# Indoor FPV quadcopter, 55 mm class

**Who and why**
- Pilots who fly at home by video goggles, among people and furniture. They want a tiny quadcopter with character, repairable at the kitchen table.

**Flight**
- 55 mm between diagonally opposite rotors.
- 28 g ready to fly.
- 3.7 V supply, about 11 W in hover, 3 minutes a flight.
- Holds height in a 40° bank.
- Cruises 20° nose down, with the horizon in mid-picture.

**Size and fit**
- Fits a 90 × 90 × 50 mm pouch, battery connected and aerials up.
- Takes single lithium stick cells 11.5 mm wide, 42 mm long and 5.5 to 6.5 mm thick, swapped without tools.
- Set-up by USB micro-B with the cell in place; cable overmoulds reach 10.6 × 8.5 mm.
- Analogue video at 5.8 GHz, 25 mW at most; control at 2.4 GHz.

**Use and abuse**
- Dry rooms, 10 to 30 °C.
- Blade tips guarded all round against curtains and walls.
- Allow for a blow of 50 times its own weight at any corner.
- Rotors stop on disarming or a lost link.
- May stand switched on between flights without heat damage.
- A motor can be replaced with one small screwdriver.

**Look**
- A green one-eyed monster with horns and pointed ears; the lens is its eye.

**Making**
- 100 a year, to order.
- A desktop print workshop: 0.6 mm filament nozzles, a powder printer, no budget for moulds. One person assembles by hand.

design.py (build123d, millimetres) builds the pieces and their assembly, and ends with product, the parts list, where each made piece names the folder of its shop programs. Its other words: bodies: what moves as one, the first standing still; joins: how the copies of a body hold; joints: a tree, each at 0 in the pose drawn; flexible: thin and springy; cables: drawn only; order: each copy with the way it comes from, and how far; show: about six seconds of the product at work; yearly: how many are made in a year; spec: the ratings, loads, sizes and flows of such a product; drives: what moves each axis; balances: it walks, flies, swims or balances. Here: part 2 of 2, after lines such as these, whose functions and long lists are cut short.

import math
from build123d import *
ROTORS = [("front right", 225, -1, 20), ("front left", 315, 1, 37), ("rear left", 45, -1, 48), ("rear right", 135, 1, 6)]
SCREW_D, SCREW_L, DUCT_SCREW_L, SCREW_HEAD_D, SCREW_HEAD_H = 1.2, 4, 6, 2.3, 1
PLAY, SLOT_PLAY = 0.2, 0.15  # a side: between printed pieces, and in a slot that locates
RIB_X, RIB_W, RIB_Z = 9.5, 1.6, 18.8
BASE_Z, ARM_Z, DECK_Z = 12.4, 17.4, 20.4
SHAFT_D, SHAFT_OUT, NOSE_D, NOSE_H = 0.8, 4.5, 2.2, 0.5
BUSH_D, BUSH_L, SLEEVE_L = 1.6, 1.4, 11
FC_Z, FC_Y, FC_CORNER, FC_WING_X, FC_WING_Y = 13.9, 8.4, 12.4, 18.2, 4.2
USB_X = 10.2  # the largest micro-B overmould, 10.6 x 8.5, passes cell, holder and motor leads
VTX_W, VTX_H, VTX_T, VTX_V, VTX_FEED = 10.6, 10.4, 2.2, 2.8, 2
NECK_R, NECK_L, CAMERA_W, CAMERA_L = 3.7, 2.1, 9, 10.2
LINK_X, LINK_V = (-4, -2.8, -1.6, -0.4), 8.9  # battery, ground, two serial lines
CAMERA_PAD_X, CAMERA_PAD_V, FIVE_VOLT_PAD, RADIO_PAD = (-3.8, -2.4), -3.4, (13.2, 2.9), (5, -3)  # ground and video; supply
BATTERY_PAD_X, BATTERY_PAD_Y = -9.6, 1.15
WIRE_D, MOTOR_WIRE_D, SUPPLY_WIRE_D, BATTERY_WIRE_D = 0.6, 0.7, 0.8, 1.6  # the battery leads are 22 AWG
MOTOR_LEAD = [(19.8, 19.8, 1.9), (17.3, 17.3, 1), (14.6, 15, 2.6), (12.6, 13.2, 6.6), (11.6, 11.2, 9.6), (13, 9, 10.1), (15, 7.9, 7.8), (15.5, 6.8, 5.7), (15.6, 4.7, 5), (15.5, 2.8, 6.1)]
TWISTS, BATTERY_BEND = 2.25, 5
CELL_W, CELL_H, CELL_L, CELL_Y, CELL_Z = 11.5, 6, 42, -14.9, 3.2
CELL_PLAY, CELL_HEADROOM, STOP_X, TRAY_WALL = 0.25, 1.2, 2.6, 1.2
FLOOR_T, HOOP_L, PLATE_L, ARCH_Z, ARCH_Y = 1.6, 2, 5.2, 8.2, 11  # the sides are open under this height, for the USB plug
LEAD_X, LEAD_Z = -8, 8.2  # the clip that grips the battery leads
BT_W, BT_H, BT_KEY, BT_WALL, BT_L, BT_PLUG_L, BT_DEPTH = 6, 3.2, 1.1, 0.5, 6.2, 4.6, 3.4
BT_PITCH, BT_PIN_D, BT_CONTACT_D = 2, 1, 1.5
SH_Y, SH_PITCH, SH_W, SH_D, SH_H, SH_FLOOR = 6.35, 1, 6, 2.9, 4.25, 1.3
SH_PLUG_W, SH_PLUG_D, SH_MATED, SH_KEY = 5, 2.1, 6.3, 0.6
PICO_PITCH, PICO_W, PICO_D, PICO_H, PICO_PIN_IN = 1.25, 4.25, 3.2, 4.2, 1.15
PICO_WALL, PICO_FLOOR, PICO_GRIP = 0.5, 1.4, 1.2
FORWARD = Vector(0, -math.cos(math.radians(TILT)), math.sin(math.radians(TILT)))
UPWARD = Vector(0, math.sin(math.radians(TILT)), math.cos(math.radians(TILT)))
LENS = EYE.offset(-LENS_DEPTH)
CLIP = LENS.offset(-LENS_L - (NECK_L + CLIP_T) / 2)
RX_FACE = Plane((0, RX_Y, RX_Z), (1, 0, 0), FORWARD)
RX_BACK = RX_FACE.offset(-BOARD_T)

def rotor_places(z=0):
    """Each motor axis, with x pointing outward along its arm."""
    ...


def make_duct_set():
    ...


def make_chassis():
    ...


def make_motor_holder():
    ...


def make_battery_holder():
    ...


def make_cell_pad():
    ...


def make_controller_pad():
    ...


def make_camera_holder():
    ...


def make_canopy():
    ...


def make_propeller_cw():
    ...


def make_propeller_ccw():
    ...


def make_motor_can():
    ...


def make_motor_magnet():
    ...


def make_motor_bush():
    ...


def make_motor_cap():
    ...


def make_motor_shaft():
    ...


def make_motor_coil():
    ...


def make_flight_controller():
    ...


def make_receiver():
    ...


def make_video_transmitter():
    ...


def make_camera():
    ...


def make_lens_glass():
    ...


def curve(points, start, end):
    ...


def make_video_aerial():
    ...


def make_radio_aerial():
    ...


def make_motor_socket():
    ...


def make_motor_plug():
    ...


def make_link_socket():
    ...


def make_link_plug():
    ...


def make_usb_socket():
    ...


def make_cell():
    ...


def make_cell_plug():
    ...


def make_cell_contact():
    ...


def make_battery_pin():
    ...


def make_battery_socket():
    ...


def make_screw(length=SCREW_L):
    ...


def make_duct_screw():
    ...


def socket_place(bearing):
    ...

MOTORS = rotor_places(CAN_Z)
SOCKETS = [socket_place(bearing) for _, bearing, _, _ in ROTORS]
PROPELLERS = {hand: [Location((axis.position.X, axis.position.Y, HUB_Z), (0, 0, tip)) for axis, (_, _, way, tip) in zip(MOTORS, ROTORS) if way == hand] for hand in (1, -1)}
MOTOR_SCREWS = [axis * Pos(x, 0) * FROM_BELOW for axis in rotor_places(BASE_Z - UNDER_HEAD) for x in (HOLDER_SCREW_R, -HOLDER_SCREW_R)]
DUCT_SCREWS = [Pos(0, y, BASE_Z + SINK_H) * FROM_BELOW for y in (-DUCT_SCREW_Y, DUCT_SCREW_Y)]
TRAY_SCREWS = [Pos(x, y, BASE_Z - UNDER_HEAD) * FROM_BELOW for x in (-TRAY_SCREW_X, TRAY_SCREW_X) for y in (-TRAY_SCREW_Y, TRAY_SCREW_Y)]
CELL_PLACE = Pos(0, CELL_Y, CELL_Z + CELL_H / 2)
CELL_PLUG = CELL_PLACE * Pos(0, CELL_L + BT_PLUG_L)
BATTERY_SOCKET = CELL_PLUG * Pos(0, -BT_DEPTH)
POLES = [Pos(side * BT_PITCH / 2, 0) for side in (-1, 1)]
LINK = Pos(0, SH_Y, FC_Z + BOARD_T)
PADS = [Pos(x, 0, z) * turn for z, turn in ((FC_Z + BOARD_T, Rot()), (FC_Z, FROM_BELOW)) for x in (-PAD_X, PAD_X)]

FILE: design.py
if __name__ == "__main__":
    holder, can, magnet, bush, cap, shaft, coil = make_motor_holder(), make_motor_can(), make_motor_magnet(), make_motor_bush(), make_motor_cap(), make_motor_shaft(), make_motor_coil()
    cw, ccw, socket, plug, screw = make_propeller_cw(), make_propeller_ccw(), make_motor_socket(), make_motor_plug(), make_screw()
    contact, pin, pad, duct_screw = make_cell_contact(), make_battery_pin(), make_controller_pad(), make_duct_screw()
    assembly = Compound(children=[
        Location() * make_chassis(),  # Chassis-1
        Location() * make_duct_set(),  # Duct set-1
        Location() * make_canopy(),  # Canopy-1
        Location() * make_battery_holder(),  # Battery holder-1
        Pos(0, 0, BASE_Z - TRAY_WALL) * make_cell_pad(),  # Cell pad-1
        CLIP.location * make_camera_holder(),  # Camera holder-1
        *[place * holder for place in rotor_places()],  # Motor holder
        *[place * can for place in MOTORS],  # Motor can
        *[place * magnet for place in MOTORS],  # Motor magnet
        *[place * Pos(0, 0, z) * bush for place in MOTORS for z in (NOSE_H - BUSH_L, -SLEEVE_L)],  # Motor bush
        *[place * cap for place in MOTORS],  # Motor brush cap
        *[place * shaft for place in MOTORS],  # Motor shaft
        *[place * coil for place in MOTORS],  # Motor coil
        *[place * cw for place in PROPELLERS[-1]],  # Propeller CW
        *[place * ccw for place in PROPELLERS[1]],  # Propeller CCW
        Pos(0, 0, FC_Z) * make_flight_controller(),  # Flight controller-1
        *[place * pad for place in PADS],  # Controller pad
        LINK * make_link_socket(),  # Link socket-1
        LINK * make_link_plug(),  # Link plug-1
        *[place * socket for place in SOCKETS],  # Motor socket
        *[place * plug for place in SOCKETS],  # Motor plug
        Pos(USB_X, 0, FC_Z) * make_usb_socket(),  # USB socket-1
        RX_BACK.location * make_receiver(),  # Receiver-1
        RX_BACK.location * Pos(0, VTX_V) * make_video_transmitter(),  # Video transmitter-1
        Location() * make_video_aerial(),  # Video aerial-1
        Location() * make_radio_aerial(),  # Radio aerial-1
        LENS.location * make_camera(),  # Camera-1
        LENS.location * make_lens_glass(),  # Lens glass-1
        CELL_PLACE * make_cell(),  # Cell-1
        CELL_PLUG * make_cell_plug(),  # Cell plug-1
        *[CELL_PLUG * pole * contact for pole in POLES],  # Cell contact
        BATTERY_SOCKET * make_battery_socket(),  # Battery socket-1
        *[BATTERY_SOCKET * pole * pin for pole in POLES],  # Battery pin
        *[place * screw for place in MOTOR_SCREWS + TRAY_SCREWS],  # Screw
        *[place * duct_screw for place in DUCT_SCREWS],  # Duct screw
    ])


def lead(points, start, end, diameter, finish):
    """A cable through points on the frame."""
    way = curve(points, start, end)
    steps = max(4, round(way.length / 2))
    return {"d": diameter, "finish": finish, "through": [["frame", [round(v, 2) for v in way @ (k / steps)], [round(v, 2) for v in way % (k / steps)]] for k in range(steps + 1)]}


def motor_leads(bearing, hand):
    """A twisted pair from the brush cap, up toward the arm and down round into its plug."""
    sx, sy = (math.copysign(1, f(math.radians(bearing))) for f in (math.cos, math.sin))
    plug = socket_place(bearing).position
    points = [(sx * x, sy * y, z) for x, y, z in MOTOR_LEAD] + [(plug.X, plug.Y, FC_Z - PICO_H - PICO_GRIP)]
    way, steps = curve(points, (-sx, -sy, -0.7), (0, 0, 1)), 26
    across, pair = Vector(-sy, sx, 0).normalized(), ([], [])
    for k in range(steps + 1):
        ahead = way % (k / steps)
        across = (across - ahead * across.dot(ahead)).normalized()
        twist = 2 * math.pi * TWISTS * min(max((k - 2) / (steps - 10), 0), 1)
        apart = (across * math.cos(twist) + ahead.cross(across) * math.sin(twist)) * (MOTOR_WIRE_D / 2 + 0.03)
        pair[0].append(way @ (k / steps) + apart)
        pair[1].append(way @ (k / steps) - apart)
    colours = ("red pvc", "blue pvc") if hand < 0 else ("white pvc", "black pvc")
    return [lead(strand, way % 0, way % 1, MOTOR_WIRE_D, colour) for strand, colour in zip(pair, colours)]


def link_lead(pole, finish):
    """From the top of the receiver's back, down behind the video transmitter into the link plug."""
    pad, pin = RX_BACK.from_local_coords((LINK_X[pole], LINK_V)), (LINK * Pos((pole - 1.5) * SH_PITCH, 0, SH_MATED)).position
    return lead([pad, pad - FORWARD * 2.9 - UPWARD * 1.9, pin + ((pad.X - pin.X) / 3, 0.8, 3.3), pin], -FORWARD, (0, 0, -1), WIRE_D, finish)


def camera_lead(x, finish):
    start, pad = LENS.from_local_coords((x, -CAMERA_W / 2, 3 - CAMERA_L)), RX_FACE.from_local_coords((x, CAMERA_PAD_V))
    return lead([start, pad + FORWARD * 3.6 + UPWARD * 1.2, pad], -UPWARD, -FORWARD, WIRE_D, finish)


def camera_supply_lead():
    """From the pad on the wing, over the lug and in through the canopy's slot."""
    pad, over_lug = RX_FACE.from_local_coords((*FIVE_VOLT_PAD, SUPPLY_WIRE_D / 2)), RX_FACE.from_local_coords((RIB_X, FIVE_VOLT_PAD[1], SUPPLY_WIRE_D))
    return lead([pad, over_lug, LENS.from_local_coords((CAMERA_W / 2, -2.6, 0.4 - CAMERA_L))], (-1, 0, 0), (-1, 0, 0), SUPPLY_WIRE_D, "red silicone")


def battery_lead(side, finish):
    """Down from its pad, back through the holder's clip and round in a half turn to its pin."""
    pin = (BATTERY_SOCKET * Pos(-side * BT_PITCH / 2, BT_L)).position
    y, z, clip_y, drop = side * BATTERY_PAD_Y, LEAD_Z + side * BATTERY_WIRE_D / 2, TRAY_WALL - CELL_Y, FC_Z - LEAD_Z - side * BATTERY_WIRE_D / 2
    loop = BATTERY_BEND + pin.X + BT_PITCH / 2
    bend = [(BATTERY_PAD_X + (LEAD_X - BATTERY_PAD_X) * k * k / 6, y + drop * (1 - math.cos(k * math.pi / 4)), FC_Z - drop * math.sin(k * math.pi / 4)) for k in range(3)]
    run = [(LEAD_X, clip_y - PLATE_L * k / 2, z) for k in (2, 1, 0)] + [((LEAD_X + pin.X) / 2 - loop, (clip_y + pin.Y) / 2, z)]
    turn = [(pin.X - loop * (1 + math.cos(k * math.pi / 4)), pin.Y + loop * math.sin(k * math.pi / 4), z + (pin.Z - z) * math.sin(k * math.pi / 8) ** 2) for k in range(5)]
    return lead([*bend, *run, *turn], (0, 0, -1), (0, -1, 0), BATTERY_WIRE_D, finish)


def copies(name, *numbers):
    return [f"{name}-{n}" for n in numbers]


PROPELLER_COPIES = ["Propeller CW-1", "Propeller CCW-1", "Propeller CW-2", "Propeller CCW-2"]
UP, DOWN, BEHIND = [0, 0, 1], [0, 0, -1], [0, 1, 0]
MOTOR = "0615 brushed coreless whoop motor, 19000 KV, 3.7 V 1.3 A, 0.8 shaft, two of each direction"
CAMERA = "micro FPV camera 9 x 9, CMOS 600 TVL, wide lens, 5 V 0.1 A"
BT_PLUG, BT_SOCKET = "BT2.0 keyed plug, 2 poles, 9 A, 15 A in bursts", "BT2.0 keyed inline socket, 2 solid pins, 9 A, 15 A in bursts"
product = {
    "name": "Tiny Whoop Nano ducted FPV quadcopter",
    "yearly": 100,
    "pieces": {
        "Chassis": {"folder": "chassis", "material": "PETG", "finish": "black plastic"},
        "Duct set": {"folder": "duct_set", "material": "PETG", "finish": "translucent #f04a1e plastic"},
        "Canopy": {"folder": "canopy", "material": "PA12", "finish": "#4fa81c paint"},
        "Battery holder": {"folder": "battery_holder", "material": "PETG", "finish": "black plastic"},
        "Camera holder": {"folder": "camera_holder", "material": "PETG", "finish": "black plastic"},
        "Motor holder": {"folder": "motor_holder", "material": "PETG", "finish": "translucent white plastic"},
        "Flight controller": {"folder": "flight_controller", "material": "FR4", "finish": "black"},
        "Receiver": {"folder": "receiver", "material": "FR4", "finish": "black"},
        "Motor can": {"bought": MOTOR, "material": "steel, nickel plated", "finish": "nickel", "grams": 0.72},
        "Motor magnet": {"bought": MOTOR, "material": "neodymium magnet", "finish": "steel", "grams": 0.62},
        "Motor bush": {"bought": MOTOR, "material": "sintered bronze", "finish": "bronze", "grams": 0.015},
        "Motor brush cap": {"bought": MOTOR, "material": "PBT with precious-metal brushes", "finish": "white plastic", "grams": 0.05},
        "Motor shaft": {"bought": MOTOR, "material": "stainless steel", "finish": "steel", "grams": 0.07},
        "Motor coil": {"bought": MOTOR, "material": "copper", "finish": "copper", "grams": 0.2},
        "Propeller CW": {"bought": "whoop propeller of the 31 mm class, 30.4 across, four blades, bore for a 0.8 shaft, clockwise", "material": "PC", "finish": "#b4dcec plastic", "grams": 0.27},
        "Propeller CCW": {"bought": "whoop propeller of the 31 mm class, 30.4 across, four blades, bore for a 0.8 shaft, anticlockwise", "material": "PC", "finish": "#b4dcec plastic", "grams": 0.27},
        "Motor socket": {"bought": "Molex PicoBlade 53047-0210 socket, 2 pins, 2.5 A", "material": "PA66 and brass", "finish": "white plastic", "grams": 0.06},
        "Motor plug": {"bought": "Molex PicoBlade 51021-0200 plug, 2 pins, 2.5 A", "material": "PA66 and brass", "finish": "white plastic", "grams": 0.04},
        "USB socket": {"bought": "USB micro-B data socket for set-up only, vertical, Molex 105133-0001", "material": "stainless steel", "finish": "steel", "grams": 0.2},
        "Video transmitter": {"bought": "video transmitter module 5.8 GHz 25 mW, 5 V 0.2 A, solder-down", "material": "circuit board with screening can", "finish": "nickel", "grams": 0.5},
        "Video aerial": {"bought": "5.8 GHz whip aerial, coax in sleeving", "material": "copper wire in pvc", "finish": "#a8489c plastic", "grams": 0.1, "flexible": True},
        "Radio aerial": {"bought": "2.4 GHz wire aerial, 30 AWG, 31 long", "material": "copper wire in pvc", "finish": "#8c1c24 plastic", "grams": 0.02, "flexible": True},
        "Camera": {"bought": CAMERA, "material": "plastic barrel on a sensor board", "finish": "black plastic", "grams": 1.15},
        "Lens glass": {"bought": CAMERA, "material": "glass", "finish": "clear", "grams": 0.02},
        "Cell": {"bought": "lithium polymer stick cell 1S 3.7 V 205 mAh 30 C, 70 C in bursts", "material": "foil pouch, lithium polymer", "finish": "black plastic", "grams": 5.1},
        "Cell pad": {"bought": "self-adhesive microcellular polyurethane foam tape 3 thick, 40 kPa at 25%, cut to 6 x 20 and skived", "material": "foam", "finish": "black rubber", "grams": 0.08},
        "Controller pad": {"bought": "self-adhesive microcellular polyurethane foam tape 1 thick, 100 kPa at 25%, cut to 1.4 x 7", "material": "foam", "finish": "black rubber", "grams": 0.004},
        "Link socket": {"bought": "JST SH BM04B-SRSS-TB socket, 4 pins, 1 A", "material": "PA9T and copper alloy", "finish": "white plastic", "grams": 0.09},
        "Link plug": {"bought": "JST SH SHR-04V-S plug, 4 pins, 1 A", "material": "PBT and phosphor bronze", "finish": "white plastic", "grams": 0.06},
        "Cell plug": {"bought": BT_PLUG, "material": "PA66", "finish": "white plastic", "grams": 0.12},
        "Cell contact": {"bought": BT_PLUG, "material": "phosphor bronze", "finish": "brass", "grams": 0.04},
        "Battery socket": {"bought": BT_SOCKET, "material": "PA66", "finish": "white plastic", "grams": 0.17},
        "Battery pin": {"bought": BT_SOCKET, "material": "brass", "finish": "brass", "grams": 0.015},
        "Screw": {"bought": f"TAPPING {SCREW_D}x{SCREW_L}"},
        "Duct screw": {"bought": f"TAPPING {SCREW_D}x{DUCT_SCREW_L}"},
    },
    "bodies": {"frame": ["Chassis-1"], **{f"{name} rotor": [f"Motor shaft-{n}", f"Motor coil-{n}", PROPELLER_COPIES[n - 1]] for n, (name, *_) in enumerate(ROTORS, 1)}},
    "joins": [
        ["Flight controller-1", "Chassis-1", "snap"], ["Receiver-1", "Chassis-1", "snap"], ["Camera holder-1", "Chassis-1", "snap"],
        ["Camera-1", "Camera holder-1", "snap"], ["Canopy-1", "Chassis-1", "snap"], ["Cell pad-1", "Battery holder-1", "glue"],
        *[[f"Controller pad-{n}", "Flight controller-1", "glue"] for n in (1, 2, 3, 4)],
        ["USB socket-1", "Flight controller-1", "solder"], ["Link socket-1", "Flight controller-1", "solder"], ["Video transmitter-1", "Receiver-1", "solder"],
        ["Video aerial-1", "Video transmitter-1", "solder"], ["Radio aerial-1", "Receiver-1", "solder"],
        *[[f"Cell contact-{n}", "Cell-1", "solder"] for n in (1, 2)],
        *[[f"Motor socket-{n}", "Flight controller-1", "solder"] for n in (1, 2, 3, 4)],
        ["Cell-1", "Battery holder-1", "snap"],  # the foam presses it on the rail with 5 N, between the stops and the lip
        # The plugs hold by their sprung contacts and come apart by hand
        ["Battery socket-1", "Cell plug-1", "press"], ["Link plug-1", "Link socket-1", "press"],
        *[[f"Motor plug-{n}", f"Motor socket-{n}", "press"] for n in (1, 2, 3, 4)],
        # True press fits
        *[[f"Motor can-{n}", f"Motor holder-{n}", "press"] for n in (1, 2, 3, 4)],
        *[[PROPELLER_COPIES[n - 1], f"Motor shaft-{n}", "press"] for n in (1, 2, 3, 4)],
    ],
    "joints": [{"name": name, "type": "hinge", "on": "frame", "moves": f"{name} rotor", "at": list(axis.position), "axis": UP} for (name, *_), axis in zip(ROTORS, MOTORS)],
    # Direct drive, 1.2 ohms and 0.5 mN m an ampere: on 3.7 V it gives 0.6 mN m after friction at 1.3 A and 40,000 rpm, and 1.5 mN m stalled
    "drives": [{"joint": name, "by": [f"Motor can-{n}", f"Motor shaft-{n}"], "rated": 0.0006, "peak": 0.0015, "speed": 40000 * 6, "brake": False} for n, (name, *_) in enumerate(ROTORS, 1)],
    "balances": True,  # it flies
    # Rails: BAT 3.7 V from the cell by the keyed BT2.0 plug (9 A, 15 A in bursts), which is the only hard switch, and a 10 A fuse against shorts:
    #   3 A in hover, 6 A at full throttle, 12.8 A for the instant in which all four motors start or stall.
    #   3.3 V, 0.1 A, from a buck-boost on the controller, which the cell or, for set-up, USB feeds through a diode each. The cell is charged outside.
    #   A TVS array at the USB socket clamps both data lines.
    #   3.0 V, 0.02 A, from a regulator on the receiver.
    #   5 V, 0.3 A, from the step-up on the receiver, which gives 1 A from a cell that sags to 2.7 V.
    # Each motor: a 5 A low-side transistor with shunt and flywheel diode on the controller, by its twisted pair and PicoBlade plug (2.5 A lasting).
    #   It takes 1.3 A running and 3.1 A stalled; the processor reads each shunt, and cuts a motor that takes over 2 A for 50 ms.
    #   Disarmed under 3.4 V, the step-up is switched off and both processors sleep.
    # Heat cut-out: the radio processor lies back to back with the video transmitter and reads its own temperature. Disarmed at 70 C it switches the step-up off,
    #   and on again at 60 C or on arming. A pull-down on the step-up's enable keeps it off through reset and firmware updates.
    # Receiver: four leads and the link plug, 0.7 A; its disarm signal or a lost link turns the transistors off. Its bind button is behind the right wing.
    # Camera: 5 V, ground and video leads to the receiver, which carries the video transmitter.
    "cables": [
        *[cable for _, bearing, hand, _ in ROTORS for cable in motor_leads(bearing, hand)],
        *[link_lead(pole, finish) for pole, finish in enumerate(("red silicone", "black silicone", "white silicone", "green silicone"))],
        *[camera_lead(x, finish) for x, finish in zip(CAMERA_PAD_X, ("black silicone", "yellow silicone"))],
        camera_supply_lead(), battery_lead(1, "red silicone"), battery_lead(-1, "black silicone"),
    ],
    "order": [
        {"put": ["Chassis-1"]},
        {"put": ["Duct set-1"], "from": UP, "travel": 15},
        {"put": copies("Duct screw", 1, 2), "from": DOWN, "travel": 10},
        # Every lead is soldered on the bench, before its board goes into the frame
        {"group": "controller", "steps": [{"put": ["Flight controller-1"]}, {"put": ["Link socket-1", *copies("Controller pad", 1, 2)], "from": UP, "travel": 8},
                                          {"put": [*copies("Motor socket", 1, 2, 3, 4), "USB socket-1", *copies("Controller pad", 3, 4)], "from": DOWN, "travel": 8}]},
        {"put": ["@controller"], "from": DOWN, "travel": 15},
        {"group": "radio", "steps": [{"put": ["Receiver-1"]}, {"put": ["Video transmitter-1"], "from": list(-FORWARD), "travel": 8},
                                     {"put": ["Video aerial-1"], "from": list(UPWARD), "travel": 8}, {"put": ["Radio aerial-1"], "from": list(-FORWARD), "travel": 8}]},
        {"put": ["Camera holder-1"], "from": list(UPWARD), "travel": 20},
        {"put": ["@radio", "Camera-1", "Lens glass-1"], "from": list(UPWARD), "travel": 20},  # wired to each other, one in each hand
        {"put": ["Link plug-1"], "path": [[0, 0, SH_H - SH_FLOOR + PLAY], list(UPWARD * 6)]},
        # Each motor goes in plug first; the plug leaves by the holder's wide window
        *[step for n in (1, 2, 3, 4) for step in (
            {"group": f"drive {n}", "steps": [{"put": [f"Motor holder-{n}"]},
                                              {"put": [*[f"Motor {part}-{n}" for part in ("can", "magnet", "brush cap", "shaft", "coil")], *copies("Motor bush", 2 * n - 1, 2 * n)], "from": UP, "travel": 15}]},
            {"put": [f"@drive {n}"], "from": DOWN, "travel": 15})],
        {"put": copies("Screw", *range(1, 9)), "from": DOWN, "travel": 15},
        {"put": copies("Motor plug", 1, 2, 3, 4), "from": DOWN, "travel": 12},
        {"group": "tray", "steps": [{"put": ["Battery holder-1"]}, {"put": ["Cell pad-1"], "from": DOWN, "travel": 10}]},
        {"put": ["@tray"], "from": DOWN, "travel": 15},
        {"put": copies("Screw", *range(9, 13)), "from": DOWN, "travel": 15},  # they squeeze the controller's foam; the battery leads are then pressed into their clip
        {"put": ["Canopy-1"], "from": UP, "travel": 30},
        {"put": PROPELLER_COPIES, "from": UP, "travel": 12},  # with each motor's foot on the bench, which backs its cap
        # The cell is bought with its plug on
        {"group": "battery", "steps": [{"put": ["Cell-1"]}, {"put": ["Cell plug-1", *copies("Cell contact", 1, 2)], "from": BEHIND, "travel": 8}]},
        {"put": ["@battery"], "from": BEHIND, "travel": 55},
        {"put": ["Battery socket-1", *copies("Battery pin", 1, 2)], "from": BEHIND, "travel": 10},
    ],
    "show": [
        *[{"move": {name: hand * 360}, "seconds": 0.5} for name, _, hand, _ in ROTORS],
        {"move": {name: hand * 1080 for name, _, hand, _ in ROTORS}, "seconds": 1.5, "steady": True},
        {"move": {name: hand * 3600 for name, _, hand, _ in ROTORS}, "seconds": 2.5, "steady": True},
    ],
    "spec": {"size": [74.5, None, None], "grams": 28, "volts": 3.7, "watts": 11, "run_hours": 0.05},
}
